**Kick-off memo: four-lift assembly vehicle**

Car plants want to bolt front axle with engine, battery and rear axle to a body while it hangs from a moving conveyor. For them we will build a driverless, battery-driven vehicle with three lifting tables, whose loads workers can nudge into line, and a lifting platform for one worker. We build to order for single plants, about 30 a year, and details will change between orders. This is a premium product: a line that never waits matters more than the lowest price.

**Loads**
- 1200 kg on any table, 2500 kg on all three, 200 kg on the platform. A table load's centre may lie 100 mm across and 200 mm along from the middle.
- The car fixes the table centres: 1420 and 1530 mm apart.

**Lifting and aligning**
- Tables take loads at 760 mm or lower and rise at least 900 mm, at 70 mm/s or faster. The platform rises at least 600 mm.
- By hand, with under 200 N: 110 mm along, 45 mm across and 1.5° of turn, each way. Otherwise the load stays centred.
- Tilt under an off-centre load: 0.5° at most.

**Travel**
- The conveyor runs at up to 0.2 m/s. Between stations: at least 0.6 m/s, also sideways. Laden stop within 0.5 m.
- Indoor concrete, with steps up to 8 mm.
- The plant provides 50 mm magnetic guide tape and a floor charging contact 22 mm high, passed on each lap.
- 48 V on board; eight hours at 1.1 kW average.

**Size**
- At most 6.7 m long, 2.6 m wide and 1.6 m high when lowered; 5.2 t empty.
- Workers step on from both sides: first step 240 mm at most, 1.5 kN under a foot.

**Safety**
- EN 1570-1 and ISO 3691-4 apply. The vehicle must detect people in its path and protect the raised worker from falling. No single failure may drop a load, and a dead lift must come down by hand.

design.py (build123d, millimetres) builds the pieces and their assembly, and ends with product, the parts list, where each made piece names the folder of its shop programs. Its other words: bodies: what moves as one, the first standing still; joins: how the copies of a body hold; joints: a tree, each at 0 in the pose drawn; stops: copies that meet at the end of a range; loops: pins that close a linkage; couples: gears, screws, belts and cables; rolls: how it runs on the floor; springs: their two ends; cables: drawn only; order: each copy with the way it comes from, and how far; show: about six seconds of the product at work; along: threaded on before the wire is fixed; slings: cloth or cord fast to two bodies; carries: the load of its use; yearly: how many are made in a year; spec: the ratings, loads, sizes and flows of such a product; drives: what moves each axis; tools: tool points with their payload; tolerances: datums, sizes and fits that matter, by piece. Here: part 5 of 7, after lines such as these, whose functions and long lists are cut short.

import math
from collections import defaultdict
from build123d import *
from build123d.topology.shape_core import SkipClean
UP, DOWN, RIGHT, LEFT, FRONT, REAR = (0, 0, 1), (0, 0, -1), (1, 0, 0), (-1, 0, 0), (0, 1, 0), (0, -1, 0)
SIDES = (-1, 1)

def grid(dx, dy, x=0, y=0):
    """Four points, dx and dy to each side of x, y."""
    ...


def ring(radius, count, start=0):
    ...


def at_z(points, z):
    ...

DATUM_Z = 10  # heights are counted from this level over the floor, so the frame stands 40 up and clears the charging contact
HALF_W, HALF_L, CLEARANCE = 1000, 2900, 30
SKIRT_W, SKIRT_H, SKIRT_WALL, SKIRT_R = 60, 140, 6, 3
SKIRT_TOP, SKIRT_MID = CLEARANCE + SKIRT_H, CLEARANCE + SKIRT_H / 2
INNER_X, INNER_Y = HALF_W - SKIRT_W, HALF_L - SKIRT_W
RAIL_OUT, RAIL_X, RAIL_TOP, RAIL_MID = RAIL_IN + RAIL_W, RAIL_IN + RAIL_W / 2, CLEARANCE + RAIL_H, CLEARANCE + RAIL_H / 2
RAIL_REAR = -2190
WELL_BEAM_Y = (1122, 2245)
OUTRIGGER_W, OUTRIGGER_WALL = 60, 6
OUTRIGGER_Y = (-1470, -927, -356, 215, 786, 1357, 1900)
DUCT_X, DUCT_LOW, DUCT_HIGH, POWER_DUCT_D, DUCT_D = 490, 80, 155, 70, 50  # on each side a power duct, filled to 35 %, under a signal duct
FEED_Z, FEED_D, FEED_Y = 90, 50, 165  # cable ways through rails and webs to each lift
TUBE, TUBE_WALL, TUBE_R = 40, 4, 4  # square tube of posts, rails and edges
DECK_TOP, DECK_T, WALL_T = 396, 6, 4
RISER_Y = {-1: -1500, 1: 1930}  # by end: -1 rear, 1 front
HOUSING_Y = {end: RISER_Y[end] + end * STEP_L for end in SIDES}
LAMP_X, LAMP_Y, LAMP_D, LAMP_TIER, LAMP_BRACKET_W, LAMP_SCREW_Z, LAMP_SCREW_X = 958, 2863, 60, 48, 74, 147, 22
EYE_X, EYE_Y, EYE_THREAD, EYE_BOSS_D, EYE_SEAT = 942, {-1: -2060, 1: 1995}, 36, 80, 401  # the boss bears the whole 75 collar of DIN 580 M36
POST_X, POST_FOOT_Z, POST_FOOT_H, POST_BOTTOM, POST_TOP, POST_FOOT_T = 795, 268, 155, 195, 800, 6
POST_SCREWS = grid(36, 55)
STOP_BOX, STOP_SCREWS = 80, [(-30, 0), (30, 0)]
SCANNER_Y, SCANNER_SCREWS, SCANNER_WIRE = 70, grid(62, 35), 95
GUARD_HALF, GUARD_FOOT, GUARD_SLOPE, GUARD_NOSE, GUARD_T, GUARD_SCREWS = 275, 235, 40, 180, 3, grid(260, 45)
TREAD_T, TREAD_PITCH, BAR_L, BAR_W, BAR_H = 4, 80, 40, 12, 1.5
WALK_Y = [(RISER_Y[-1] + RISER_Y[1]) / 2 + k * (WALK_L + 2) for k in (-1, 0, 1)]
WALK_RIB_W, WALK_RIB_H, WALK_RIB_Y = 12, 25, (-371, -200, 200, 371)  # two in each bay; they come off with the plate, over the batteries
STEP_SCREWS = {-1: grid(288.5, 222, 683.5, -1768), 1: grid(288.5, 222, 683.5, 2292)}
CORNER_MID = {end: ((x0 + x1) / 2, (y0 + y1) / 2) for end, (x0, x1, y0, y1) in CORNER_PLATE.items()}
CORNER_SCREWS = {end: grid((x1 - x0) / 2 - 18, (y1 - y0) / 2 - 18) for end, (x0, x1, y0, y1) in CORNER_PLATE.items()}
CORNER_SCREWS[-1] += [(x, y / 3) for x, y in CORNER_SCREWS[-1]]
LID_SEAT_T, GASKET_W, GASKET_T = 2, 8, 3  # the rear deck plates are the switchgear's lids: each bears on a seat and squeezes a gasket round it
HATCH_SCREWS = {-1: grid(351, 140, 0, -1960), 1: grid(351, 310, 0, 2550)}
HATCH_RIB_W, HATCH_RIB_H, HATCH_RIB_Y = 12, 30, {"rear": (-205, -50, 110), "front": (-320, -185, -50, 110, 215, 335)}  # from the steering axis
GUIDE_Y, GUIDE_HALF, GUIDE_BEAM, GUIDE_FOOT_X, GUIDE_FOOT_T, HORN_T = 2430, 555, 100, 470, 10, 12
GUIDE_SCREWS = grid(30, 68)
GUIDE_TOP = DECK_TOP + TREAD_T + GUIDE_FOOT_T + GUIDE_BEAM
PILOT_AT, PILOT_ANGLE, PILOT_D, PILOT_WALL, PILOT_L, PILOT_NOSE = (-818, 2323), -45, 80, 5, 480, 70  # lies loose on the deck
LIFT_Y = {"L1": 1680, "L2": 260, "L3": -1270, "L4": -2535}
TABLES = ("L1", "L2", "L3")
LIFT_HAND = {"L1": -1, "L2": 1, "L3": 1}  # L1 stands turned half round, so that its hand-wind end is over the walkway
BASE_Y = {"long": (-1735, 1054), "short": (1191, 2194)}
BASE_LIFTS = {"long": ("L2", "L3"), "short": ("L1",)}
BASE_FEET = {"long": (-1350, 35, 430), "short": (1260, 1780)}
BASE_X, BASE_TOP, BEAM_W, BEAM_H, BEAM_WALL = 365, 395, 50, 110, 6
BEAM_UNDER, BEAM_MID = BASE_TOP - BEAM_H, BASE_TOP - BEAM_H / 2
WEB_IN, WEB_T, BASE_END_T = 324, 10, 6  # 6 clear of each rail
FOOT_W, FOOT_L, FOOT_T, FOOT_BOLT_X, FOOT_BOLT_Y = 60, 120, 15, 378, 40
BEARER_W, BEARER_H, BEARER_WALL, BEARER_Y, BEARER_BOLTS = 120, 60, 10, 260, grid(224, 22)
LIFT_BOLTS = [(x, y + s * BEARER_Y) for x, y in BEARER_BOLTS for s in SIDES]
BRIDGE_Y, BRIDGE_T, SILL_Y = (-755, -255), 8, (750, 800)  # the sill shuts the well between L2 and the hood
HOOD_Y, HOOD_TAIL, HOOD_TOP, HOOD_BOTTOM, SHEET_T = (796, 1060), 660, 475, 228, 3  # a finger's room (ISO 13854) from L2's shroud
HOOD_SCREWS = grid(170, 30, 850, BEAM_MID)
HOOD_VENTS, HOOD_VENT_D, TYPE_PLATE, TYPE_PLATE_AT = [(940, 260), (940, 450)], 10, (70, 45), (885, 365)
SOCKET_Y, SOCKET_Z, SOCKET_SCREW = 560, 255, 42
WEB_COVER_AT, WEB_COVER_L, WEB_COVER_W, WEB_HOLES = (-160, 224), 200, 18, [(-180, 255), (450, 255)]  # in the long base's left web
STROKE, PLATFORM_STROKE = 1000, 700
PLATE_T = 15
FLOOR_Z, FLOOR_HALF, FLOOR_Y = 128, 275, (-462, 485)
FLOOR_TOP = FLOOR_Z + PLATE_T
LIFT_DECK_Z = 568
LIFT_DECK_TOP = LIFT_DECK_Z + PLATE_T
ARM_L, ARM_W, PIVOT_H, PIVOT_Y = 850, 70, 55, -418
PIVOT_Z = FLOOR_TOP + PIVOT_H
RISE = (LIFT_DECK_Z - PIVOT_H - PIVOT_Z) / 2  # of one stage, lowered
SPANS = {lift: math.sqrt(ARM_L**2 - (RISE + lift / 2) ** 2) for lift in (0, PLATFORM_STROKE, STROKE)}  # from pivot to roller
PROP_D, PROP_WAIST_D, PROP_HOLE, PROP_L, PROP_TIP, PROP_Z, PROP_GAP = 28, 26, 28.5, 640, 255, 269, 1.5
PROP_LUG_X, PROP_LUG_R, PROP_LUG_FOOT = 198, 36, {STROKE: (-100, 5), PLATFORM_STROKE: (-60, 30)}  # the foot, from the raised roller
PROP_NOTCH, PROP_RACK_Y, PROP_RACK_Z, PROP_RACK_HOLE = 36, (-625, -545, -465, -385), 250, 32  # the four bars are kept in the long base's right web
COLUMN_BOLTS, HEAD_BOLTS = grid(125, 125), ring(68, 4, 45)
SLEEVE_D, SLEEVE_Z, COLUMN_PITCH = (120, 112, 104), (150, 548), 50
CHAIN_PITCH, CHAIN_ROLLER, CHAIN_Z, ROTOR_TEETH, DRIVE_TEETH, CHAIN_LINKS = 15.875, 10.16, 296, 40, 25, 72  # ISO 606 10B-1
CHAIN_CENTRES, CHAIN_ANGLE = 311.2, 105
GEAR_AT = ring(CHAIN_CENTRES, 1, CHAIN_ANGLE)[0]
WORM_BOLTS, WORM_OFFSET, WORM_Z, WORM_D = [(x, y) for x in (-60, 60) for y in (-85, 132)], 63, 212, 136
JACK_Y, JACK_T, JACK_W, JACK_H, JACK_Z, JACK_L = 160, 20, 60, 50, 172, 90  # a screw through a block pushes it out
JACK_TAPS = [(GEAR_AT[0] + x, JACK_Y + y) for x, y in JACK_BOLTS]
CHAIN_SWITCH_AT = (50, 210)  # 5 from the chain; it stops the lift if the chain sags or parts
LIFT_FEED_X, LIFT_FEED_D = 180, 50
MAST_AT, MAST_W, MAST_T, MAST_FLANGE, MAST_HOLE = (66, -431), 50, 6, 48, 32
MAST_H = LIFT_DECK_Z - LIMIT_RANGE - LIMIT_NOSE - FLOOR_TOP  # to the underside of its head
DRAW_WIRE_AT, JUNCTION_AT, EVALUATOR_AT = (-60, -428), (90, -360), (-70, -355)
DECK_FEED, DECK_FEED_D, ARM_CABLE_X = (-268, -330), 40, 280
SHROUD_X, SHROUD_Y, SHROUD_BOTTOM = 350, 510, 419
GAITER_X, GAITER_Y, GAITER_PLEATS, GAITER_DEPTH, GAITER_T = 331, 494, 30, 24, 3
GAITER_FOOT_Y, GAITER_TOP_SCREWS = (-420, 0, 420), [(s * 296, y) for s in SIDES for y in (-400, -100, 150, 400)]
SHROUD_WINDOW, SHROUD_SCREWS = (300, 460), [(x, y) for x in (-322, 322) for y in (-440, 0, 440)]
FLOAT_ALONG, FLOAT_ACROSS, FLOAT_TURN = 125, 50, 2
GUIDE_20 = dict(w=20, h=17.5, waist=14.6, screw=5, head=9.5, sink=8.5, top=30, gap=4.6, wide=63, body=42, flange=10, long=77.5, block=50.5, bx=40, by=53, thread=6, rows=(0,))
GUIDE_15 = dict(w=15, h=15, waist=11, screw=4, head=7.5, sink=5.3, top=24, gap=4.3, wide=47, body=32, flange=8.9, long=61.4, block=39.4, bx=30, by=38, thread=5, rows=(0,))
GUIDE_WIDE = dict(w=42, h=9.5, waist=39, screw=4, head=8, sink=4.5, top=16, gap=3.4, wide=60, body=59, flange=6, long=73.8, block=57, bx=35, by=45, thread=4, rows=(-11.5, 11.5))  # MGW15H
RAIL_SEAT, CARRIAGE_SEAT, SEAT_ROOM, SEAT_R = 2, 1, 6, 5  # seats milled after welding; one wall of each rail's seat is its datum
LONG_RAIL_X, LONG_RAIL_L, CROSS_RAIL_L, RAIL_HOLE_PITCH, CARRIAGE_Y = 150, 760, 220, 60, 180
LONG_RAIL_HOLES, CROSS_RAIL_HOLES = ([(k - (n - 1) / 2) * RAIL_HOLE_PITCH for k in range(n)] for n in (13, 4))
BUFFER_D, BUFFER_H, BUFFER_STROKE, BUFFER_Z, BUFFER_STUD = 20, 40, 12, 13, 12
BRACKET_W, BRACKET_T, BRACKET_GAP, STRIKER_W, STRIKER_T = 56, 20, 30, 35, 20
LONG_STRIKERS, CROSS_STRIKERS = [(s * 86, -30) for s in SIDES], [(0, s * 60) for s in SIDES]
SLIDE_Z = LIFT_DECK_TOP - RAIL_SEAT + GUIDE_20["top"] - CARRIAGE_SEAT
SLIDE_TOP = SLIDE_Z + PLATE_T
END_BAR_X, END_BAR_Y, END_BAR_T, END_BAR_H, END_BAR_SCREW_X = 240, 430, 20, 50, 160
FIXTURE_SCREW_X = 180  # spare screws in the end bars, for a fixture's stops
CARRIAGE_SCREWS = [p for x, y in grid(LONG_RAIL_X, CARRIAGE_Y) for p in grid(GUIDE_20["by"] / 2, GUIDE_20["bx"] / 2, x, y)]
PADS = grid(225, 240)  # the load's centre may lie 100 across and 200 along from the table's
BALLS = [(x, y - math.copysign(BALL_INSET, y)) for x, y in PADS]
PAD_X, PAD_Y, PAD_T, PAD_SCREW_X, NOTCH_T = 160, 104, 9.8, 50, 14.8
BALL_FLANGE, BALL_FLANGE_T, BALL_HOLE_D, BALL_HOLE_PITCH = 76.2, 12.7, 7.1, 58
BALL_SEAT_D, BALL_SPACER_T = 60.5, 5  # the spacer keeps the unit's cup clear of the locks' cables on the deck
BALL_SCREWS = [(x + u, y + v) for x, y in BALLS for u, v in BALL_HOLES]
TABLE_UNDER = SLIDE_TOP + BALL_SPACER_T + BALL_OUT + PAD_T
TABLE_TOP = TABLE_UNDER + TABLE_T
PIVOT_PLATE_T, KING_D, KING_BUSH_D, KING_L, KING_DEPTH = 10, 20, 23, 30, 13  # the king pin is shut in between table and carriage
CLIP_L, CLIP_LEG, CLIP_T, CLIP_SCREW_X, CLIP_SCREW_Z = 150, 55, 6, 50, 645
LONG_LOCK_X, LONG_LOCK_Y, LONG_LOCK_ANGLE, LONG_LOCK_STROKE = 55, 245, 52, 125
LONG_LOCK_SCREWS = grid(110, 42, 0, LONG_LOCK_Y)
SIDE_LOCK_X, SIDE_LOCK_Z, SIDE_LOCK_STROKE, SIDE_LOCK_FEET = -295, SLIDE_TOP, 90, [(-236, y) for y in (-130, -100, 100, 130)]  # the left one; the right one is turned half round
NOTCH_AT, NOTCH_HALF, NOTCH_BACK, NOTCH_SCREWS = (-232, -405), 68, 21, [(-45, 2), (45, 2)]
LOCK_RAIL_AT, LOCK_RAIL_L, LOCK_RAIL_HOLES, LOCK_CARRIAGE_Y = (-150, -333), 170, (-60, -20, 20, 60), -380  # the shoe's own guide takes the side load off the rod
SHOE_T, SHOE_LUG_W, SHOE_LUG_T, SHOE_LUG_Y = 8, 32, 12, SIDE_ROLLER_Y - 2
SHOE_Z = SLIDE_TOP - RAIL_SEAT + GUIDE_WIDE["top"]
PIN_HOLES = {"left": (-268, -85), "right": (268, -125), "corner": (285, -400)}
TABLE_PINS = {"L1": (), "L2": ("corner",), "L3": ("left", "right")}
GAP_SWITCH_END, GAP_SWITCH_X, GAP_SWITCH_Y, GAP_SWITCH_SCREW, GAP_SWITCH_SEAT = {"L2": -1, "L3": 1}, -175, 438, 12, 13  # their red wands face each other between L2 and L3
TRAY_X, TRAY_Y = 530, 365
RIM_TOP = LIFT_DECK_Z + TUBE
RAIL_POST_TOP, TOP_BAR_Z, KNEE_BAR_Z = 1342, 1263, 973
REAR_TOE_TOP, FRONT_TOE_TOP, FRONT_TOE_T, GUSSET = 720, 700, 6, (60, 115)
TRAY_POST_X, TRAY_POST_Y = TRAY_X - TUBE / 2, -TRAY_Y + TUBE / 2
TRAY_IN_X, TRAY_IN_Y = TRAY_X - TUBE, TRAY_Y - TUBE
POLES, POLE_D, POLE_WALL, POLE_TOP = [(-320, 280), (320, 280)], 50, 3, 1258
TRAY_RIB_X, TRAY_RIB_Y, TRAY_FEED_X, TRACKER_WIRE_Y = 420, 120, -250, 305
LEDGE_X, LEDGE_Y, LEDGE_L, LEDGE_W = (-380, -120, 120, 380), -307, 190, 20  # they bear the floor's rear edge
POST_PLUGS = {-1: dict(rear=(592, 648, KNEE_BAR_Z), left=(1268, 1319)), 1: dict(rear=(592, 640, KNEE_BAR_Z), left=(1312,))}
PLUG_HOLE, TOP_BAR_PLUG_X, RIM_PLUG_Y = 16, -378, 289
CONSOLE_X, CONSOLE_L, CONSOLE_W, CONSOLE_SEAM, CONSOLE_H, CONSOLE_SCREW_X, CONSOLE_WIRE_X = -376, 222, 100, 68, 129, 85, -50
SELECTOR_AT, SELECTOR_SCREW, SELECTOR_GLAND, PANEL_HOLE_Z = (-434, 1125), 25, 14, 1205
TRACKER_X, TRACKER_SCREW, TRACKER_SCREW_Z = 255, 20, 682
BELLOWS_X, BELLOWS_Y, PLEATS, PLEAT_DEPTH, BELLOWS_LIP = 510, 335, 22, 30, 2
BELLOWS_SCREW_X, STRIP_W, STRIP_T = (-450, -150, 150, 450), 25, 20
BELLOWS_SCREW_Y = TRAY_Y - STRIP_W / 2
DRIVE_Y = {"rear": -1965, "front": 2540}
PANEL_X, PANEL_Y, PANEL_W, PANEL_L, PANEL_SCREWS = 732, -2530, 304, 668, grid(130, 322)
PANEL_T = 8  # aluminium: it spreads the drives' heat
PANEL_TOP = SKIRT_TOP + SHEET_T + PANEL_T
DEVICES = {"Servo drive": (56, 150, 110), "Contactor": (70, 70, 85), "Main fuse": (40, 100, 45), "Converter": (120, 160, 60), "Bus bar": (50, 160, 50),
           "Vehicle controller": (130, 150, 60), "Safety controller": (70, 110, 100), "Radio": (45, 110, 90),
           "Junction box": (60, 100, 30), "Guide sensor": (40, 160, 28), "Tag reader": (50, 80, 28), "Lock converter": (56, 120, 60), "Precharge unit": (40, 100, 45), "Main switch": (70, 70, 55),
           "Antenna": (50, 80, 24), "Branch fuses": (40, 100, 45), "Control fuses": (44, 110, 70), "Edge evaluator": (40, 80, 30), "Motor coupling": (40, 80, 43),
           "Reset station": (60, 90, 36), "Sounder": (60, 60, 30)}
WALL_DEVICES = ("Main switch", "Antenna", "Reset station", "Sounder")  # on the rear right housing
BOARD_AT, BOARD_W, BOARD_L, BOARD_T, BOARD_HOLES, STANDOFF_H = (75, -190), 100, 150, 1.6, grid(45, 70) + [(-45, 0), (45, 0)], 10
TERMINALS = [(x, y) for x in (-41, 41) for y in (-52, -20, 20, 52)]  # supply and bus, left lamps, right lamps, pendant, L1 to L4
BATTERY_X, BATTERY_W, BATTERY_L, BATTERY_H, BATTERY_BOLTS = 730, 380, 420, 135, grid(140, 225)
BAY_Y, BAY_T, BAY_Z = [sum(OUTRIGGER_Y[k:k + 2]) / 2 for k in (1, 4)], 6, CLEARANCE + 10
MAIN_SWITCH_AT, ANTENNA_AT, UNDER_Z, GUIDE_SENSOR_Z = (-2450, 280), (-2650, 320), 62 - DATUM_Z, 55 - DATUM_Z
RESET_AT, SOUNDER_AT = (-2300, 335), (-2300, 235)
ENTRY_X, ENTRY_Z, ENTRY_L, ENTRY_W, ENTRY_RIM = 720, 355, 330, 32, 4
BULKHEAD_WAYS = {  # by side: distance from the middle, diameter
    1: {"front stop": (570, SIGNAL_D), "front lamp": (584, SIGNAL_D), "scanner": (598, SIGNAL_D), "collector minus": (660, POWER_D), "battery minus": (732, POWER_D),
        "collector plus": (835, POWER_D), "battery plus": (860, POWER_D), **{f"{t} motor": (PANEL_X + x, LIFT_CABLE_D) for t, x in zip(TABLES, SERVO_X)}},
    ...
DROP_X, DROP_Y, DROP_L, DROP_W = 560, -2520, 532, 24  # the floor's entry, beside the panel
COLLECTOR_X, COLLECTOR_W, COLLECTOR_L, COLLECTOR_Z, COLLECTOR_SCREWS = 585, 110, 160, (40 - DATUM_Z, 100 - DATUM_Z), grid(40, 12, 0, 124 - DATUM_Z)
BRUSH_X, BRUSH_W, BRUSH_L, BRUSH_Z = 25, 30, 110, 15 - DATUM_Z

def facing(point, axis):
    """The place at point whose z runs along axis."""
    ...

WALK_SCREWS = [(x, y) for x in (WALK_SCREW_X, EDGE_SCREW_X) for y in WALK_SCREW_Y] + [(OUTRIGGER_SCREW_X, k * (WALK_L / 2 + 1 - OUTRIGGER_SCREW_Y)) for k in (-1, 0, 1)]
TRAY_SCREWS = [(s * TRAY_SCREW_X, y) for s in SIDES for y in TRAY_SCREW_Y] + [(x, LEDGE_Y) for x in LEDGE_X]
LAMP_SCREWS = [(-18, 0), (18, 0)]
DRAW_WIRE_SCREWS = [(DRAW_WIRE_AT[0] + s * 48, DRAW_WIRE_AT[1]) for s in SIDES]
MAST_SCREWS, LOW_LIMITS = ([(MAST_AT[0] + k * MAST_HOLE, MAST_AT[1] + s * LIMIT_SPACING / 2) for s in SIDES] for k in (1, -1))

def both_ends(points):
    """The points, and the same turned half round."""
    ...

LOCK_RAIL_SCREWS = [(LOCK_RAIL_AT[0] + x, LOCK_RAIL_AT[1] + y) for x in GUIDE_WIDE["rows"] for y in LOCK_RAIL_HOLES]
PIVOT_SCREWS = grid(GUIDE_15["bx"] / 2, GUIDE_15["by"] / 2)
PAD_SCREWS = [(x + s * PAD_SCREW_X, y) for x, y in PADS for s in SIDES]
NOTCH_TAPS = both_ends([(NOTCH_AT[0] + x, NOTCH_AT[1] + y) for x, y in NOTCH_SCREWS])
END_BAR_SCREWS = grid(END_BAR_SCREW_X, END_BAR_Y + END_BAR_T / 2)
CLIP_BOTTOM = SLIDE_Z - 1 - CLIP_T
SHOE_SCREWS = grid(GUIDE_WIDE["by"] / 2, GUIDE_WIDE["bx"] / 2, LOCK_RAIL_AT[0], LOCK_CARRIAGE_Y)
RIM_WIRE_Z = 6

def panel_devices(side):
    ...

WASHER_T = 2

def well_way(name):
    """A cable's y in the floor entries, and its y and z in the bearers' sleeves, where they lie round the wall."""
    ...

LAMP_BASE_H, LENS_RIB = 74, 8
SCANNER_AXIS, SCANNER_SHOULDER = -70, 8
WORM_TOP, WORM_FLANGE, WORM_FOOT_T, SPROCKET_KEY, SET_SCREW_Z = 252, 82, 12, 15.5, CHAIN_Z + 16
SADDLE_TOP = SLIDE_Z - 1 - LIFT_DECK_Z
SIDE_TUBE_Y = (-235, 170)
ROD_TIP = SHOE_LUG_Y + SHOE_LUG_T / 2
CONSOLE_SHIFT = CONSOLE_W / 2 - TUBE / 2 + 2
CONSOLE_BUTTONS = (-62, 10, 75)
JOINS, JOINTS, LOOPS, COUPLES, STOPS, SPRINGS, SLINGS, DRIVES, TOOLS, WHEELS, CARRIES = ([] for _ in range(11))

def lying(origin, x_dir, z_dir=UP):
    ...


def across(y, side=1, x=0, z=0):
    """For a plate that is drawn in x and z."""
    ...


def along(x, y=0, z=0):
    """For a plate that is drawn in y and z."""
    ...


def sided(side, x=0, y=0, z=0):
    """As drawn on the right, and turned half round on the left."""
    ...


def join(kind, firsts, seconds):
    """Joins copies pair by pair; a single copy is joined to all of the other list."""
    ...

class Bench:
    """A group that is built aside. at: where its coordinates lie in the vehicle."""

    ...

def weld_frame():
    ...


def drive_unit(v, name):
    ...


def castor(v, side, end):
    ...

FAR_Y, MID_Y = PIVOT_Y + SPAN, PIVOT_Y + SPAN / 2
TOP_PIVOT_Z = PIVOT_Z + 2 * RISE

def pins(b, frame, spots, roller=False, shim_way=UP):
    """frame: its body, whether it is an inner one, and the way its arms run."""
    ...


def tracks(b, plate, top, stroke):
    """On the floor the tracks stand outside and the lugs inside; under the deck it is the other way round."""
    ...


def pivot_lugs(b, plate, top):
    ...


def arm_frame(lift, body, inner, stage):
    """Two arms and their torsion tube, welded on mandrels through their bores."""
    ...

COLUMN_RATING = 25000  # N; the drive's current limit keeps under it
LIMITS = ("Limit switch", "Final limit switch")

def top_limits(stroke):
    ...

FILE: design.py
def scissor_lift(name, at, top, make_top, stroke, motor, newtons):
    """make_top gives the group that the column carries."""
    b = Bench(f"{name} lift", at)
    arm = {k: f"{name} arm {k}" for k in "ABCD"}
    floor = b.put("Lift floor", [Pos(0, 0, FLOOR_Z)])
    tracks(b, floor, False, stroke)
    b.weld("Prop lug" if stroke == STROKE else "Platform prop lug", [along(s * PROP_LUG_X, PIVOT_Y + SPANS[stroke], PIVOT_Z) for s in SIDES], floor)
    pivot_lugs(b, floor, False)
    for piece, spot in zip(LIMITS, top_limits(stroke)):
        b.screw(piece, [spot], RIGHT)
    b.press("Floor sleeve", [Pos(s * LIFT_FEED_X, FEED_Y, FLOOR_TOP) for s in SIDES], floor)
    low, knee, high = PIVOT_Z + RISE / 2, PIVOT_Z + RISE, PIVOT_Z + 1.5 * RISE
    a = arm_frame(b, arm["A"], False, 0)
    pins(b, a, [(PIVOT_Y, PIVOT_Z)])
    lower = arm_frame(b, arm["B"], True, 0)
    pins(b, a, [(MID_Y, low)])
    pins(b, lower, [(FAR_Y, PIVOT_Z)], roller=True)
    c = arm_frame(b, arm["C"], False, 1)
    upper = arm_frame(b, arm["D"], True, 1)
    pins(b, a, [(FAR_Y, knee)])
    pins(b, c, [(PIVOT_Y, knee), (MID_Y, high)])
    here = [Location()]
    rotor, head = b.place("Column rotor", here, f"{name} rotor"), b.place("Column head", here, top)
    bands = b.place("Lower column band", here, f"{name} lower band") + b.place("Upper column band", here, f"{name} upper band")
    housing = b.place("Column housing", here)
    b.step(housing + rotor + bands + head, UP, 600)
    b.screw("Cap screw M12x30", at_z(COLUMN_BOLTS, FLOOR_TOP + PLATE_T), travel=450)
    gear, pulley = Pos(*GEAR_AT, 0), f"{name} sprocket"
    size = "Platform" if name == "L4" else "Table"
    gearbox, shaft = b.place(f"{size} worm gearbox", [gear]), b.place(f"{size} worm output", [gear], pulley)
    b.step(gearbox + shaft + b.place(motor, [gear * Pos(WORM_FLANGE, WORM_OFFSET, WORM_Z)]) + b.place(f"{size} hand wind", [gear]), FRONT)
    feet = [gear * Pos(*p, FLOOR_TOP + WORM_FOOT_T) for p in WORM_BOLTS]
    b.put("Washer M10", feet, UP, 450)
    b.put("Cap screw M10x25", [foot * Pos(0, 0, WASHER_T) for foot in feet], UP, 450)
    j = b.aside("jack", Pos(GEAR_AT[0], JACK_Y, 0))
    j.put("Jack block", [Pos(0, 0, FLOOR_TOP)])
    j.screw("Jack screw", [(0, GEAR_AT[1] - WORM_D / 2 - JACK_L - JACK_Y, JACK_Z)], REAR, travel=100)
    j.screw("Jack nut", [(0, JACK_T, JACK_Z)], FRONT)
    b.fit(j, UP, 450)
    b.screw("Cap screw M8x60", at_z(JACK_TAPS, FLOOR_TOP + JACK_H), travel=450)
    sprocket = b.put("Drive sprocket", [gear], UP, 400, pulley)
    b.screw("Set screw M8x25", [(GEAR_AT[0] + SPROCKET_KEY + 25, GEAR_AT[1], SET_SCREW_Z)], RIGHT, pulley, 40)  # on the key
    chain = b.place("Lift chain", [Rot(0, 0, CHAIN_ANGLE)])
    b.steps.append({"put": chain, "in_place": "wound"})  # closed with its connecting link; the jack screw sets the slack
    b.put("Switch mast", [Pos(*MAST_AT, FLOOR_TOP)], UP, 450)
    b.screw("Cap screw M6x20", at_z(MAST_SCREWS, FLOOR_TOP + MAST_T), travel=450)
    for piece, spot in zip(LIMITS, LOW_LIMITS):
        b.screw(piece, [(*spot, FLOOR_TOP + MAST_H)], DOWN)
    b.put("Chain switch", [Pos(*CHAIN_SWITCH_AT, FLOOR_TOP)], UP, 450)
    b.put("Draw wire encoder", [Pos(*DRAW_WIRE_AT, FLOOR_TOP)], UP, 450)
    b.screw("Cap screw M5x10", at_z(DRAW_WIRE_SCREWS, FLOOR_TOP + SHEET_T), travel=450)
    b.device("Junction box", lying((*JUNCTION_AT, FLOOR_TOP), REAR), UP, 450)
    if name in TABLES:
        b.device("Edge evaluator", lying((*EVALUATOR_AT, FLOOR_TOP), REAR), UP, 450)
    b.fit(make_top(b), UP, 700)
    pins(b, c, [(FAR_Y, TOP_PIVOT_Z)], roller=True)
    pins(b, upper, [(PIVOT_Y, TOP_PIVOT_Z)], shim_way=DOWN)
    b.screw("Cap screw M10x30", at_z(HEAD_BOLTS, LIFT_DECK_TOP), body=top)
    b.screw("Draw wire end", [(*DRAW_WIRE_AT, LIFT_DECK_Z)], DOWN, top, 30)

    lift = b.joint(f"{name} lift", "slide", "frame", top, (0, 0, LIFT_DECK_Z), UP, range=[0, stroke])
    for k, on, y, z in (("A", "frame", PIVOT_Y, PIVOT_Z), ("B", arm["A"], MID_Y, low), ("C", arm["B"], PIVOT_Y, knee), ("D", arm["A"], FAR_Y, knee)):
        b.joint(f"{name} scissor {k}", "hinge", on, arm[k], (0, y, z), RIGHT)
    pin = lambda first, second, y, z, **words: LOOPS.append({"between": [first, second], "at": b.point((0, y, z)), "axis": b.way(RIGHT), **words})
    pin(arm["C"], arm["D"], MID_Y, high)
    pin(top, arm["D"], PIVOT_Y, TOP_PIVOT_Z)
    pin("frame", arm["B"], FAR_Y, PIVOT_Z, type="slot", along=b.way(FRONT))
    pin(top, arm["C"], FAR_Y, TOP_PIVOT_Z, type="slot", along=b.way(FRONT))
    for band, on in (("lower", "frame"), ("upper", f"{name} lower band")):
        b.joint(f"{name} {band} band", "slide", on, f"{name} {band} band", (0, 0, SLEEVE_Z[1]), UP, range=[0, stroke / 3])
    COUPLES.append({"follows": f"{name} upper band", "drive": lift, "ratio": 1 / 3, "between": [bands[1], head[0]], "unit": True})
    COUPLES.append({"follows": f"{name} lower band", "drive": f"{name} upper band", "ratio": 1, "between": bands, "unit": True})
    b.joint(f"{name} rotor", "hinge", "frame", f"{name} rotor", (0, 0, CHAIN_Z), UP)
    b.joint(f"{name} motor", "hinge", "frame", pulley, (*GEAR_AT, CHAIN_Z), UP)
    COUPLES.append({"follows": f"{name} rotor", "drive": f"{name} lower band", "ratio": 3 * 360 / COLUMN_PITCH, "between": rotor + bands[:1], "unit": True})
    COUPLES.append({"follows": f"{name} motor", "drive": f"{name} rotor", "between": sprocket + rotor, "belt": chain[0]})
    DRIVES.append({"joint": lift, "by": gearbox + shaft, "rated": newtons, "peak": min(2 * newtons, COLUMN_RATING), "speed": 78, "brake": True})
    return b


LOCK_RATING = {"rated": 600, "peak": 900, "speed": 80}  # 48 W at the rod


def side_lock(lift, name, turn):
    b, rod = Bench("", lift.at * Rot(0, 0, turn), lift.body), f"{name} rod"
    b.steps, axis = lift.steps, [Pos(SIDE_LOCK_X, 0, SIDE_LOCK_Z)]
    cylinder, piston, motor = b.place("Lock cylinder", axis), b.place("Lock rod", axis, rod), b.place("Lock motor", axis)
    b.step(cylinder + piston + motor)
    join("press", motor, cylinder)  # the unit comes with its motor screwed to the cylinder's spigot
    b.screw("Cap screw M6x20", at_z(SIDE_LOCK_FEET, SLIDE_TOP + 6))
    g, seat = GUIDE_WIDE, SLIDE_TOP - RAIL_SEAT
    b.put("Lock rail", [lying((*LOCK_RAIL_AT, seat), FRONT)])
    b.screw("Cap screw M4x12", at_z(LOCK_RAIL_SCREWS, seat + g["h"] - g["sink"]))
    b.put("Lock carriage", [lying((LOCK_RAIL_AT[0], LOCK_CARRIAGE_Y, seat), FRONT)], REAR, 200, rod)
    s = Bench(f"{name} shoe", b.at, rod)
    shoe = s.put("Lock shoe", [Pos(0, 0, SHOE_Z)])
    s.weld("Shoe lug", [across(SHOE_LUG_Y, 1, SIDE_LOCK_X, SIDE_LOCK_Z)], shoe, way=DOWN)
    b.fit(s, UP, 200)
    b.screw("Countersunk screw M4x12", at_z(SHOE_SCREWS, SHOE_Z + SHOE_T), body=rod)
    b.screw("Cap screw M12x30", [(SIDE_LOCK_X, ROD_TIP - SHOE_LUG_T, SIDE_LOCK_Z)], REAR, rod, 150)
    b.put("Lock roller", [Pos(*NOTCH_AT, SHOE_Z + SHOE_T)], body=rod)
    DRIVES.append({"joint": name, "by": cylinder + piston, **LOCK_RATING})
    return b.joint(name, "slide", lift.body, rod, (SIDE_LOCK_X, SIDE_TUBE_Y[0], SIDE_LOCK_Z), FRONT, range=[0, SIDE_LOCK_STROKE])


def buffer_brackets(strikers, z, way, reach):
    """Places by end of the float; each looks back at its striker from a buffer's length more than reach away."""
    return {s: [lying(Vector(*p, z) + Vector(*way) * s * (reach + BUFFER_H), Vector(*way) * -s) for p in strikers] for s in SIDES}


LONG_BRACKETS = buffer_brackets(LONG_STRIKERS, LIFT_DECK_TOP, FRONT, STRIKER_W / 2 + FLOAT_ALONG)
CROSS_BRACKETS = buffer_brackets(CROSS_STRIKERS, SLIDE_TOP, RIGHT, STRIKER_T / 2 + FLOAT_ACROSS)


def put_buffers(b, brackets):
    return {s: b.put("Rubber buffer", [at * facing((0, 0, BUFFER_Z), RIGHT) for at in places], tuple(places[0].x_axis.direction), 30, then=(0, 0, 100)) for s, places in brackets.items()}


def table_place(name):
    return sided(LIFT_HAND[name], 0, LIFT_Y[name])

def table_lift(base, name):
    deck_body, slide, cross, table, saddle = (f"{name} {part}" for part in ("deck", "slide", "cross slide", "table", "saddle"))
    parts = {}

    def lift_deck(lift):
        d = lift.aside("deck", body=deck_body)
        deck = d.put("Lift deck", [Pos(0, 0, LIFT_DECK_Z)])
        d.weld("Buffer bracket", LONG_BRACKETS[-1] + LONG_BRACKETS[1], deck)
        tracks(d, deck, True, STROKE)
        pivot_lugs(d, deck, True)
        d.press("Deck sleeve", [Pos(*p, LIFT_DECK_TOP) for p in both_ends([DECK_FEED])], deck)
        parts["lock"] = d.step(d.place("Lock slide", [Pos(0, LONG_LOCK_Y, LIFT_DECK_Z)]) + d.place("Lock saddle", [Pos(LONG_LOCK_X, LONG_LOCK_Y, LIFT_DECK_Z)], saddle), DOWN, 200)
        d.screw("Cap screw M6x20", at_z(LONG_LOCK_SCREWS, LIFT_DECK_Z - 6), DOWN)
        return d

    lift = scissor_lift(name, table_place(name), deck_body, lift_deck, STROKE, "Table lift motor", 16500)
    bellows = lift.place("Table bellows", [Location()])
    lift.steps.append({"put": bellows, "in_place": "opened"})  # wrapped round and closed at its hook-and-loop seam
    lift.screw("Button screw M5x12", at_z(GAITER_TOP_SCREWS, LIFT_DECK_Z - BELLOWS_LIP), DOWN, deck_body)
    SLINGS.append([bellows[0], "frame", deck_body])
    bolt_lift(base, lift)
    b = Bench(lift.name, lift.at, deck_body)
    b.steps = base.steps
    b.screw("Button screw M5x12", [(s * (BASE_X - BEAM_W / 2), y, BASE_TOP + GAITER_T) for s in SIDES for y in GAITER_FOOT_Y], body="frame")
    b.put("Lock roller", [Pos(LONG_LOCK_X, LONG_LOCK_Y, LIFT_DECK_Z + SADDLE_TOP)], body=saddle)
    g, seat = GUIDE_20, LIFT_DECK_TOP - RAIL_SEAT
    b.put("Long rail", [lying((s * LONG_RAIL_X, 0, seat), FRONT) for s in SIDES])
    b.screw("Cap screw M5x20", [(s * LONG_RAIL_X, y, seat + g["h"] - g["sink"]) for s in SIDES for y in LONG_RAIL_HOLES])
    for end in SIDES:
        b.put("Long carriage", [lying((s * LONG_RAIL_X, end * CARRIAGE_Y, seat), FRONT) for s in SIDES], (0, end, 0), 400, slide)
    buffers = put_buffers(b, LONG_BRACKETS)
    h = b.aside("shroud")
    shroud = h.put("Shroud", [Pos(0, 0, LIFT_DECK_TOP)])
    join("glue", h.put("Safety edge", [sided(s, SHROUD_X, 0, SHROUD_BOTTOM) for s in SIDES], DOWN, 60), shroud)
    for s, piece in zip(SIDES, ("End safety edge", "Last safety edge")):
        join("glue", h.put(piece, [lying((0, s * SHROUD_Y, SHROUD_BOTTOM), (0, s, 0))], DOWN, 60), shroud)
    b.fit(h, UP, 400)
    b.screw("Button screw M6x12", at_z(SHROUD_SCREWS, LIFT_DECK_TOP + SHEET_T))
    if name in GAP_SWITCH_END:
        end = GAP_SWITCH_END[name]
        switch = lying((GAP_SWITCH_X, end * GAP_SWITCH_Y, LIFT_DECK_TOP), (0, end, 0))
        b.step(b.place("Gap switch", [switch]) + b.place("Gap switch wand", [switch]))
        b.put("Cap screw M5x20", [switch * Pos(s * GAP_SWITCH_SCREW, 0, GAP_SWITCH_SEAT) for s in SIDES], UP, 70)
    b.body = slide
    p = b.aside("slide")
    plate = p.put("Slide plate", [Pos(0, 0, SLIDE_Z)])
    p.weld("Buffer bracket", CROSS_BRACKETS[-1] + CROSS_BRACKETS[1], plate)
    strikers = p.weld("Striker", [lying((*spot, SLIDE_Z - STRIKER_T / 2), FRONT) for spot in LONG_STRIKERS], plate, way=DOWN)
    b.fit(p, UP, 400)
    b.screw("Cap screw M6x25", at_z(CARRIAGE_SCREWS, SLIDE_TOP))
    b.put("Ball spacer", [Pos(*p, SLIDE_TOP) for p in BALLS], UP, 60)
    b.put("Ball unit", [Pos(*p, SLIDE_TOP + BALL_SPACER_T) for p in BALLS], UP, 60)
    b.screw("Cap screw M6x25", at_z(BALL_SCREWS, SLIDE_TOP + BALL_SPACER_T + BALL_FLANGE_T))
    g, seat = GUIDE_15, SLIDE_TOP - RAIL_SEAT
    b.put("Cross rail", [Pos(0, 0, seat)])
    b.screw("Cap screw M4x20", [(x, 0, seat + g["h"] - g["sink"]) for x in CROSS_RAIL_HOLES])
    b.put("Cross carriage", [Pos(0, 0, seat)], RIGHT, 400, cross)
    stops = put_buffers(b, CROSS_BRACKETS)
    pivot_z = seat + g["top"]
    pivot = b.put("Pivot plate", [Pos(0, 0, pivot_z)], body=cross)
    b.screw("Countersunk screw M5x16", at_z(PIVOT_SCREWS, pivot_z + PIVOT_PLATE_T), body=cross)
    b.press("King bush", [Pos(0, 0, pivot_z)], pivot, body=cross)
    free = {side_lock(b, f"{name} {hand} lock", turn): SIDE_LOCK_STROKE for hand, turn in (("left", 0), ("right", 180))}
    t = b.aside("table", body=table)
    top = t.put("Table plate", [Pos(0, 0, TABLE_UNDER)])
    dogs = t.weld("Striker", [lying((*spot, TABLE_UNDER - STRIKER_W / 2), UP, RIGHT) for spot in CROSS_STRIKERS], top, way=DOWN)
    t.press("King pin", [Pos(0, 0, TABLE_UNDER + KING_DEPTH - KING_L)], top, DOWN)
    t.put("Running pad", [Pos(*p, TABLE_UNDER - PAD_T) for p in PADS], DOWN)
    t.screw("Countersunk screw M6x20", at_z(PAD_SCREWS, TABLE_UNDER - PAD_T), DOWN)
    t.put("Notch plate", [Rot(0, 0, turn) * Pos(*NOTCH_AT, TABLE_UNDER - NOTCH_T) for turn in (0, 180)], DOWN)
    t.screw("Countersunk screw M6x25", at_z(NOTCH_TAPS, TABLE_UNDER - NOTCH_T), DOWN)
    bars = t.put("End bar", [Pos(0, s * (END_BAR_Y + END_BAR_T / 2), TABLE_UNDER) for s in SIDES], DOWN)
    t.screw("Cap screw M8x60", at_z(END_BAR_SCREWS, TABLE_UNDER - END_BAR_H), DOWN)
    b.fit(t, UP, 200)
    b.body, face = table, END_BAR_Y + END_BAR_T + CLIP_T
    for end in SIDES:
        b.put("Hold down clip", [sided(-end, 0, end * face, CLIP_BOTTOM)], (0, end, 0), 150)
        b.screw("Cap screw M10x25", [(s * CLIP_SCREW_X, end * face, CLIP_SCREW_Z) for s in SIDES], (0, end, 0))
        b.screw("Cap screw M6x12", [(s * FIXTURE_SCREW_X, end * (face - CLIP_T), CLIP_SCREW_Z) for s in SIDES], (0, end, 0))
    if TABLE_PINS[name]:
        b.put("Locating pin", [Pos(*PIN_HOLES[k], TABLE_TOP) for k in TABLE_PINS[name]])

    long_lock = b.joint(f"{name} length lock", "slide", deck_body, saddle, (LONG_LOCK_X, LONG_LOCK_Y, LIFT_DECK_Z), LEFT, range=[0, LONG_LOCK_STROKE])
    DRIVES.append({"joint": long_lock, "by": parts["lock"], **LOCK_RATING})
    ahead = LIFT_HAND[name]
    lengthwise = b.joint(f"{name} float along", "slide", deck_body, slide, (0, 0, SLIDE_Z), (0, ahead, 0), range=[-FLOAT_ALONG, FLOAT_ALONG], after={long_lock: LONG_LOCK_STROKE})
    sideways = b.joint(f"{name} float across", "slide", slide, cross, (0, 0, pivot_z), (ahead, 0, 0), range=[-FLOAT_ACROSS, FLOAT_ACROSS], after=free)
    turn = b.joint(f"{name} float turn", "hinge", cross, table, (0, 0, TABLE_UNDER), UP, range=[-FLOAT_TURN, FLOAT_TURN], after=free)
    for s in SIDES:
        STOPS.extend([{"joint": lengthwise, "at": s * FLOAT_ALONG, "between": [strikers[0], buffers[s * ahead][0]]}, {"joint": sideways, "at": s * FLOAT_ACROSS, "between": [dogs[0], stops[s * ahead][0]]},
                      {"joint": turn, "at": s * FLOAT_TURN, "between": [bars[0], plate[0]]}])
    TOOLS.append({"on": top[0], "at": b.point((0, 0, TABLE_TOP)), "payload_kg": PAYLOAD[name]})
    CARRIES.append({"on": top, "newtons": round(PAYLOAD[name] * 9.81)})
    return b


PAYLOAD = {"L1": 1200, "L2": 650, "L3": 650, "L4": 200}  # any table takes 1200 kg, all three together 2500
PLATFORM_LIFT_AT = lying((0, LIFT_Y["L4"], 0), FRONT)  # across the vehicle; its hand-wind end looks to the rear, behind the bellows' seam


def platform_tray(lift):
    b = Bench("tray", Pos(0, LIFT_Y["L4"], 0), "platform")
    deck = b.put("Platform deck", [Pos(0, 0, LIFT_DECK_Z)])
    under = Bench("", lift.at, "platform")
    under.steps = b.steps
    tracks(under, deck, True, PLATFORM_STROKE)
    b.weld("Platform rib", [Pos(0, s * TRAY_RIB_Y, LIFT_DECK_TOP) for s in SIDES], deck)
    z = LIFT_DECK_Z + TUBE / 2
    rear = b.weld("Rear rim", [Pos(0, TRAY_POST_Y, z)], deck, way=REAR)
    b.weld("Floor ledge", [Pos(x, LEDGE_Y, LIFT_DECK_TOP) for x in LEDGE_X], deck)
    front = b.weld("Front rim", [Pos(0, -TRAY_POST_Y, z)], deck, way=FRONT)
    rims = [b.weld(name, [Pos(s * TRAY_POST_X, 0, z)], deck, front, way=(s, 0, 0))[0] for s, name in zip(SIDES, ("Left rim", "Right rim"))]
    b.weld("Tube cap", [facing((s * TRAY_POST_X, TRAY_Y - SHEET_T, z), FRONT) for s in SIDES], rims, way=FRONT)
    posts = [b.weld(name, [Pos(s * TRAY_POST_X, TRAY_POST_Y, 0)], rear, [rim], way=REAR)[0] for s, name, rim in zip(SIDES, ("Left rail post", "Right rail post"), rims)]
    strut = b.weld("Rail strut", [Pos(0, TRAY_POST_Y, RIM_TOP)], rear, way=REAR)
    knee = b.weld("Knee bar", [Pos(0, TRAY_POST_Y, KNEE_BAR_Z)], posts, strut, way=REAR)
    top = b.weld("Top bar", [Pos(0, TRAY_POST_Y, TOP_BAR_Z)], posts, way=REAR)
    b.weld("Tube cap", [Pos(s * TRAY_POST_X, TRAY_POST_Y, RAIL_POST_TOP) for s in SIDES], posts)
    face = -TRAY_Y + TUBE_R + 2
    for name, post in zip(("Selector panel", "Sign panel"), posts):
        b.weld(name, [across(face + WALL_T / 2)], [post], knee, top, way=REAR)
    board = b.weld("Rear toe board", [across(SHEET_T / 2 - TRAY_IN_Y)], posts, strut, way=FRONT, travel=100)
    b.weld("Front toe board", [across(TRAY_Y - FRONT_TOE_T / 2)], front)
    b.weld("Rail gusset", [along(s * (TRAY_X - FRONT_TOE_T / 2), -TRAY_IN_Y, RIM_TOP) for s in SIDES], rims, posts, travel=900)
    pivot_lugs(under, deck, True)
    for s, post in zip(SIDES, posts):
        x = s * TRAY_POST_X
        for z_plug in POST_PLUGS[s]["rear"]:
            b.press("Grommet" if (s, z_plug) == (-1, KNEE_BAR_Z) else "Hole plug", [facing((x, -TRAY_Y, z_plug), REAR)], [post], REAR)
        b.press("Hole plug", [facing((x - TUBE / 2, TRAY_POST_Y, z_plug), LEFT) for z_plug in POST_PLUGS[s]["left"]], [post], LEFT)
        b.press("Hole plug", [facing((s * TRAY_X, RIM_PLUG_Y, z), (s, 0, 0))], [rims[s > 0]], (s, 0, 0))
    b.press("Hole plug", [facing((TOP_BAR_PLUG_X, -TRAY_Y, TOP_BAR_Z), REAR), facing((0, -TRAY_Y, z), REAR)], top + rear, REAR)
    b.press("Short sleeve", [facing((TRAY_FEED_X, -TRAY_IN_Y, z + RIM_WIRE_Z), FRONT)], rear, FRONT, 30)
    b.press("Deck sleeve", [Pos(TRAY_FEED_X, s * ARM_CABLE_X, LIFT_DECK_TOP) for s in SIDES], deck)
    for k, (x, y) in enumerate(POLES):
        p = b.aside(f"pole {k + 1}", Pos(x, y, LIFT_DECK_TOP))
        foot = p.put("Pole foot", [Location()])
        pole = p.weld(("Hand pole", "Bright hand pole")[k], [Pos(0, 0, 12)], foot)
        p.press("Pole plug", [Pos(0, 0, POLE_TOP - LIFT_DECK_TOP)], pole)
        b.fit(p, UP, 200)
    b.screw("Cap screw M12x35", at_z(POLES, LIFT_DECK_Z), DOWN)
    return b


def platform_lift():
    lift = scissor_lift("L4", PLATFORM_LIFT_AT, "platform", platform_tray, PLATFORM_STROKE, "Platform lift motor", 6200)
    b = Bench("", Pos(0, LIFT_Y["L4"], 0), "platform")
    b.steps = lift.steps
    floor = b.put("Platform floor", [Pos(0, 0, RIM_TOP)], UP, 900)
    b.screw("Countersunk screw M4x12", at_z(TRAY_SCREWS, RIM_TOP + TREAD_T))
    b.press("Grommet", [Pos(TRACKER_X, TRACKER_WIRE_Y, RIM_TOP + TREAD_T)], floor)
    console = Pos(CONSOLE_X, TRAY_POST_Y + CONSOLE_SHIFT, TOP_BAR_Z + TUBE / 2)
    b.put("Console box", [console])
    b.put("Cap screw M4x12", [console * Pos(s * CONSOLE_SCREW_X, -CONSOLE_SHIFT, 2) for s in SIDES], UP, 100)
    b.press("Short sleeve", [console * Pos(CONSOLE_WIRE_X, -CONSOLE_SHIFT, 2)], ["Top bar-1"], UP, 100)
    b.step(b.place("Console lid", [console]) + b.place("Console stop button", [console * Pos(CONSOLE_BUTTONS[0], 0, CONSOLE_H + 12)])
           + b.place("Console push button", [console * Pos(x, 0, CONSOLE_H) for x in CONSOLE_BUTTONS[1:]]))
    face = -TRAY_Y + TUBE_R + 2
    selector = [across(face, 1, *SELECTOR_AT)]
    b.step(b.place("Selector box", selector) + b.place("Selector front", selector), REAR)
    b.screw("Cap screw M5x16", [(SELECTOR_AT[0], face + WALL_T, SELECTOR_AT[1] + s * SELECTOR_SCREW) for s in SIDES], FRONT)
    b.put("Tracking sensor", [sided(-1, -TRACKER_X, TRAY_Y - FRONT_TOE_T, TRACKER_SCREW_Z)])
    b.screw("Button screw M5x16", [(TRACKER_X + s * TRACKER_SCREW, TRAY_Y, TRACKER_SCREW_Z) for s in SIDES], FRONT)
    TOOLS.append({"on": floor[0], "at": b.point((0, 0, RIM_TOP + TREAD_T)), "payload_kg": PAYLOAD["L4"]})
    CARRIES.append({"on": floor, "newtons": round(PAYLOAD["L4"] * 9.81)})
    return lift


def bolt_lift(b, lift):
    b.fit(lift)
    b.put("Cap screw M16x25", [lift.at * facing(p, DOWN) for p in at_z(LIFT_BOLTS, FLOOR_Z - BEARER_WALL)], DOWN, 120)


def lift_base(v, kind):
    b, name, (y0, y1) = Bench(f"{kind} base"), kind.title(), BASE_Y[kind]
    x = WEB_IN + WEB_T / 2
    webs = b.put(f"{name} base web", [along(-x)])
    bearers = b.weld("Lift bearer", [lying((0, LIFT_Y[t] + s * BEARER_Y, FLOOR_Z), RIGHT, DOWN) for t in BASE_LIFTS[kind] for s in SIDES], webs, way=RIGHT)
    webs += b.weld(f"Right {kind} base web", [along(x)], bearers, way=RIGHT)
    beams = b.weld(f"{name} base beam", [Pos(s * (BASE_X - BEAM_W / 2), 0, BEAM_MID) for s in SIDES], webs)
    for end, y in zip(SIDES, (y0, y1)):
        b.weld("Base end", [across(y + end * BASE_END_T / 2)], beams, webs, way=(0, end, 0))
    if kind == "long":
        bridge, _ = (b.weld(cover, [Pos(0, 0, BASE_TOP - BRIDGE_T)], beams) for cover in ("Base bridge", "Base sill"))
        rack = b.weld("Prop rack", [along(-PROP_LUG_X)], bridge, way=DOWN)
    for s, web in zip(SIDES, webs):
        feet = b.weld("Base foot", [sided(s, WEB_IN + WEB_T, y, RAIL_TOP) for y in BASE_FEET[kind]], [web], way=(s, 0, 0))
        b.weld("Foot rib", [across(y, s, s * (WEB_IN + WEB_T), RAIL_TOP + FOOT_T) for y in BASE_FEET[kind]], feet, [web], way=(s, 0, 0))
    if kind == "long":
        h = Bench("hood")
        hood = h.put("Hood", [Location()])
        for end, y in zip(SIDES, HOOD_Y):
            h.weld("Hood end", [across(y - end * SHEET_T / 2)], hood, way=(0, end, 0))
        join("glue", h.put("Type plate", [along(-BASE_X - 2 * SHEET_T, *TYPE_PLATE_AT)], LEFT, 30), hood)
        b.fit(h, UP, 400)
        for s in SIDES:
            b.screw("Button screw M6x12", [(s * (BASE_X + SHEET_T), y, z) for y, z in HOOD_SCREWS], (s, 0, 0))
        socket = lying((-WEB_IN - WEB_T, SOCKET_Y, SOCKET_Z), FRONT, LEFT)
        b.put("Pendant socket", [socket], LEFT)
        b.put("Cap screw M5x10", [socket * Pos(s * SOCKET_SCREW, 0, SHEET_T) for s in SIDES], LEFT)
        b.press("Web cover", [lying((-WEB_IN - WEB_T, *WEB_COVER_AT), FRONT, LEFT)], webs[:1], LEFT)
        props = b.put("Prop bar", [facing((0, y, PROP_RACK_Z), RIGHT) for y in PROP_RACK_Y], UP, 3.5, then=(PROP_L, 0, 0))
        for host in (rack, webs[1:]):
            join("rests", props, host)
    for t in BASE_LIFTS[kind]:
        table_lift(b, t)
    v.fit(b, UP, 800)
    v.screw("Cap screw M10x25", [(s * FOOT_BOLT_X, y + k * FOOT_BOLT_Y, RAIL_TOP + FOOT_T) for s in SIDES for y in BASE_FEET[kind] for k in SIDES], travel=500)


def electrics(v):
    v.device("Guide sensor", lying((0, RAIL_REAR - SKIRT_W, GUIDE_SENSOR_Z), UP, REAR), REAR)
    v.device("Guide sensor", lying((0, INNER_Y, GUIDE_SENSOR_Z), UP, REAR), REAR)
    v.device("Tag reader", lying((0, WELL_BEAM_Y[1] + SKIRT_W / 2, UNDER_Z), UP, FRONT), FRONT)
    at = Pos(COLLECTOR_X, OUTRIGGER_Y[1] - OUTRIGGER_W / 2, 0)
    v.step(v.place("Charging collector", [at]) + v.place("Collector brush", [at * Pos(s * BRUSH_X, -COLLECTOR_L / 2, 0) for s in SIDES]), REAR, 150)
    v.put("Cap screw M6x12", [at * facing((x, -BAY_T, z), REAR) for x, z in COLLECTOR_SCREWS], REAR, 70)
    for name, spot in zip(WALL_DEVICES, (MAIN_SWITCH_AT, ANTENNA_AT, RESET_AT, SOUNDER_AT)):
        v.device(name, lying((HALF_W, *spot), UP, RIGHT), RIGHT)
    for s in SIDES:
        b = Bench("power panel" if s > 0 else "control panel", Pos(s * PANEL_X, PANEL_Y, PANEL_TOP))
        b.put(b.name.capitalize(), [Pos(0, 0, -PANEL_T)])
        for name, x, y in panel_devices(s):
            b.device(name, Pos(x, y, 0), UP)
        if s < 0:
            holes_at = [(BOARD_AT[0] + x, BOARD_AT[1] + y) for x, y in BOARD_HOLES]
            b.put("Board standoff", [Pos(*p, 0) for p in holes_at])
            b.put("Interface board", [Pos(*BOARD_AT, STANDOFF_H)])
            b.screw("Cap screw M3x6", at_z(holes_at, STANDOFF_H + BOARD_T))
        v.fit(b, UP, 400)
        v.put("Cap screw M6x20", [b.at * Pos(*p, 0) for p in PANEL_SCREWS], UP, 250)
    bays = [sided(s, BATTERY_X, y, BAY_Z + BAY_T) for s in SIDES for y in BAY_Y]
    v.put("Battery", bays)
    v.put("Cap screw M6x12", [at * Pos(*p, BAY_T) for at in bays for p in BATTERY_BOLTS], UP, 200)


def fittings(v):
    for s in SIDES:
        for end in SIDES:
            out, corner = (0, end, 0), f"{'rear' if end < 0 else 'front'} {'left' if s < 0 else 'right'}"
            b = Bench(f"{corner} lamp", lying((s * LAMP_X, end * LAMP_Y, SKIRT_TOP), (-end, 0, 0)))
            b.step(b.place("Lamp base", [Pos(0, 0, SHEET_T)]) + b.place("Red lamp tier", [Pos(0, 0, SHEET_T + LAMP_BASE_H)]) + b.place("Green lamp tier", [Pos(0, 0, SHEET_T + LAMP_BASE_H + LAMP_TIER)]))
            b.put("Lamp bracket", [Location()], DOWN)
            b.screw("Countersunk screw M4x12", at_z(LAMP_SCREWS, 0), DOWN)
            v.fit(b, out, 200)
            v.screw("Button screw M5x12", [(s * LAMP_X + k * LAMP_SCREW_X, end * (HALF_L + SHEET_T), LAMP_SCREW_Z) for k in SIDES], out)
            b = Bench(f"{corner} stop post", lying((s * POST_X, end * HALF_L, 0), (-end, 0, 0)))
            y = -POST_FOOT_T - TUBE / 2
            post = b.put("Stop post", [Pos(0, y, POST_BOTTOM)])
            b.weld("Post foot", [across(0, z=POST_FOOT_Z)], post, way=FRONT)
            head = b.weld("Post head", [Pos(0, y, POST_TOP)], post)
            box = Pos(0, y, POST_TOP + WALL_T)
            b.press("Short sleeve", [box], head)
            b.step(b.place("Stop box base", [box]) + b.place("Stop box lid", [box]) + b.place("Emergency stop button", [box * Pos(0, 0, 74)]))
            b.screw("Cap screw M4x12", [(u, y + w, POST_TOP) for u, w in STOP_SCREWS], DOWN)
            v.fit(b, out, 200)
            v.screw("Button screw M6x20", [(s * POST_X + u, end * (HALF_L + POST_FOOT_T), POST_FOOT_Z + w) for u, w in POST_SCREWS], out)
    for name, at in (("left", lying((-HALF_W, SCANNER_Y, SKIRT_MID), REAR)), ("right", lying((HALF_W, SCANNER_Y, SKIRT_MID), FRONT)), ("front", lying((0, HALF_L, SKIRT_MID), LEFT)), ("rear", lying((0, -HALF_L, SKIRT_MID), RIGHT))):
        b = Bench("", at)
        b.steps = v.steps
        b.step(b.place("Safety scanner", [Location()]) + b.place("Scanner window", [Pos(0, SCANNER_AXIS, SCANNER_SHOULDER)]), REAR)
        b.screw("Cap screw M6x12", [(x, -5, z) for x, z in SCANNER_SCREWS], REAR)
        g = Bench(f"{name} guard", at)
        guard = g.put("Scanner guard", [Location()])
        g.weld("Guard lid", [Pos(0, 0, SKIRT_H / 2 - GUARD_T)], guard)
        b.fit(g, REAR, 300)
        b.screw("Button screw M6x12", [(x, -GUARD_T, z) for x, z in GUARD_SCREWS], REAR)


def decking(v):
    walks = [sided(s, 0, y, RAIL_TOP) for s in SIDES for y in WALK_Y]
    for k, at in enumerate(walks):
        w = Bench(f"walkway {k + 1}", at)
        w.weld("Walkway rib", [Pos(0, y, 0) for y in WALK_RIB_Y], w.put("Walkway plate", [Location()]), way=DOWN)
        v.fit(w, UP, 45)
    screws = [at * Pos(*p, TREAD_T) for at in walks for p in WALK_SCREWS]
    for end, name in zip(SIDES, ("Rear", "Front")):
        for s, hand in zip(SIDES, ("left", "right")):
            v.put(f"{name} {hand} step cover", [Pos(0, 0, DECK_TOP)])
            screws += [Pos(s * x, y, DECK_TOP + TREAD_T) for x, y in STEP_SCREWS[end]]
        corners = [Pos(s * CORNER_MID[end][0], CORNER_MID[end][1], DECK_TOP + LID_SEAT_T * (end < 0)) for s in SIDES]
        v.put(f"{name} deck plate", corners)
        v.put("Countersunk screw M5x16" if end < 0 else "Countersunk screw M5x12", [at * Pos(*p, TREAD_T) for at in corners for p in CORNER_SCREWS[end]], UP, 50)
        screws += [Pos(*p, DECK_TOP + TREAD_T) for p in HATCH_SCREWS[end]]
    v.put("Countersunk screw M5x12", screws, UP, 50)
    v.put("Eye bolt", [lying((s * EYE_X, EYE_Y[end], EYE_SEAT), FRONT if end < 0 else RIGHT) for s in SIDES for end in SIDES])
    b = Bench("body guide", Pos(0, GUIDE_Y, 0))
    beam = b.put("Guide beam", [Pos(0, 0, GUIDE_TOP - GUIDE_BEAM / 2)])
    b.weld("Guide foot", [Pos(s * GUIDE_FOOT_X, 0, DECK_TOP + TREAD_T) for s in SIDES], beam, way=DOWN)
    horns = b.weld("Guide horn", [across(0, s, z=GUIDE_TOP) for s in SIDES], beam)
    b.weld("Horn facing", [across(0, s, z=GUIDE_TOP) for s in SIDES], horns, beam)
    v.fit(b, UP, 500)
    v.screw("Cap screw M6x20", [(s * GUIDE_FOOT_X + u, GUIDE_Y + w, DECK_TOP + TREAD_T + GUIDE_FOOT_T) for s in SIDES for u, w in GUIDE_SCREWS])
    b = Bench("loose pilot", facing((*PILOT_AT, DECK_TOP + TREAD_T + BAR_H + PILOT_D / 2), (*ring(1, 1, PILOT_ANGLE)[0], 0)))
    tube = b.put("Loose pilot tube", [Location()])
    b.weld("Loose pilot nose", [Pos(0, 0, PILOT_L)], tube)
    b.press("Pilot plug", [facing((0, 0, 0), DOWN)], tube, DOWN)
    v.fit(b, UP, 500)
    join("rests", tube, ["Front left step cover-1"])


def vehicle():
    v = weld_frame()
    electrics(v)
    for name in DRIVE_Y:
        drive_unit(v, name)
    ground = Bench("castors", Pos(0, 0, -DATUM_Z))  # castors are drawn from the floor
    ground.steps = v.steps
    for s in SIDES:
        for end in SIDES:
            castor(ground, s, end)
    for name, ribs in HATCH_RIB_Y.items():
        h = Bench(f"{name} hatch", Pos(0, 0, DECK_TOP))
        hatch = h.put(h.name.capitalize(), [Location()])
        h.weld("Hatch rib", [Pos(0, DRIVE_Y[name] + y, 0) for y in ribs], hatch, way=DOWN)
        v.fit(h, UP, 400)
    for kind in BASE_Y:
        lift_base(v, kind)
    bolt_lift(v, platform_lift())
    y = LIFT_Y["L4"]
    v.steps.append({"put": v.place("Bellows", [Pos(0, y, 0)]), "in_place": "opened"})  # wrapped round and closed at its hook-and-loop seam
    v.put("Bellows strip", [Pos(0, y - BELLOWS_SCREW_Y, SKIRT_TOP + BELLOWS_LIP)], REAR)
    v.screw("Button screw M5x30", [(x, y - BELLOWS_SCREW_Y, SKIRT_TOP + BELLOWS_LIP + STRIP_T) for x in BELLOWS_SCREW_X])
    v.screw("Button screw M4x8", [(x, y + s * BELLOWS_SCREW_Y, LIFT_DECK_Z - BELLOWS_LIP) for x in BELLOWS_SCREW_X for s in SIDES], DOWN, "platform")
    decking(v)
    fittings(v)
    return v.steps


ORDER = vehicle()


CABLES = []
ORANGE, RED, DARK, VIOLET, PALE = "#e8772e rubber", "#b3261e rubber", "black rubber", "#6b4a9b rubber", "#a9aca8 rubber"


def on(body, *points, at=Location()):
    return [(body, (Pos(0, 0, DATUM_Z) * at * Pos(*p)).position) for p in points]

def cable(d, finish, corners):
    """A cable along straight runs between corners (body, point), each rounded to a little over three diameters."""
    ways = [(b - a).normalized() for (_, a), (_, b) in zip(corners, corners[1:])]
    through = [(*corners[0], ways[0])]
    for (body, corner), a, b in zip(corners[1:], ways, ways[1:]):
        reach = max(d, (3 * d + 1) * math.tan(math.radians(a.get_angle(b)) / 2))
        for point, way in ((corner - a * reach, a), (corner + b * reach, b)):
            if (point - through[-1][1]).dot(way) > 0.5:
                through.append((body, point, way))
    if (corners[-1][1] - through[-1][1]).length > 0.5:
        through.append((*corners[-1], ways[-1]))
    CABLES.append({"d": d, "finish": finish, "through": [[body, [round(v, 2) for v in point], [round(v, 4) for v in way]] for body, point, way in through]})


def bundle(d, finish, corners):
    """Four leads side by side round the same corners; their first run lies along x."""
    ways = [(b - a).normalized() for (_, a), (_, b) in zip(corners, corners[1:])]
    for u, v in grid(d / 2, d / 2):
        off, lead = Vector(0, u, v), []
        for (body, corner), a, b in zip(corners, ways[:1] + ways, ways + ways[-1:]):
            mitre = off - a * (off.dot(b) / (1 + a.dot(b)))
            lead.append((body, corner + mitre))
            off = mitre - b * mitre.dot(b)
        cable(d, finish, lead)


def fixed(*points):
    return on("frame", *points)


def plug(side, name, index=0, socket=1):
    """The top of a plug (-1 rear, 0 middle, 1 front) on a device of that side's panel."""
    x, y = [(x, y) for device, x, y in panel_devices(side) if device == name][index]
    return side * PANEL_X + x, PANEL_Y + y + socket * DEVICES[name][1] / 3, PANEL_TOP + DEVICES[name][2]


def pole(k, *where):
    """The first or second pole of a plug."""
    x, y, z = plug(*where)
    return x + SIDES[k] * 6, y, z


def terminal(index):
    x, y = TERMINALS[index]
    return -PANEL_X + BOARD_AT[0] + x, PANEL_Y + BOARD_AT[1] + y, PANEL_TOP + STANDOFF_H + BOARD_T + 12


def jumper(d, finish, a, b, z):
    cable(d, finish, fixed(a, (*a[:2], z), (*b[:2], z), b))


def signal_lane(side, k, out=16):
    """Seven places side by side in the upper duct, the first in its middle."""
    u, v = ([(0, 0)] + ring(out, 6))[k]
    return side * (DUCT_X + u), DUCT_HIGH + v


def power_lane(side, k):
    """The batteries' two cores, and six more places in the lower duct."""
    u, v = ([(8, 6), (8, -6)] + ring(22, 6, 120))[k]
    return side * (DUCT_X + u), DUCT_LOW + v


def rise(start, over):
    return [start, (*start[:2], over)]


def through_bulkhead(side, name):
    x = side * BULKHEAD_WAYS[side][name][0]
    return [(x, HOUSING_Y[-1] + y, ENTRY_Z) for y in (-40, 60)]


def into_duct(side, name, x, z):
    """Out of the bay, over the castor plate and down to a place in a duct."""
    return through_bulkhead(side, name) + [(x, RISER_Y[-1] - 260, ENTRY_Z), (x, RISER_Y[-1] - 80, z)]


def into_well(side, name, over):
    """Down through the bay's floor to a sleeve of the platform's bearers."""
    hole, y, z = well_way(name)
    return [(side * DROP_X, hole, over), (side * DROP_X, hole, z), (side * (BEARER_Y + BEARER_W), y, z)]


def across_well(start, name, over):
    """From the control panel into the right bay."""
    return rise(start, over) + into_well(-1, name, over) + into_well(1, name, over)[::-1]


def to_side(start, side, name, over, x, z):
    """From the control panel into a duct on either side."""
    return (rise(start, over) if side < 0 else across_well(start, name, over)) + into_duct(side, name, x, z)


def leave_duct(x, z, y, to_x, to_z=FEED_Z):
    """Along the duct to the last outrigger before y, then off it sideways."""
    last = max(v for v in OUTRIGGER_Y + (RISER_Y[1],) if v < y)
    return [(x, last + 60, z), (math.copysign(DUCT_X - 10, x), y, to_z), (to_x, y, to_z)]
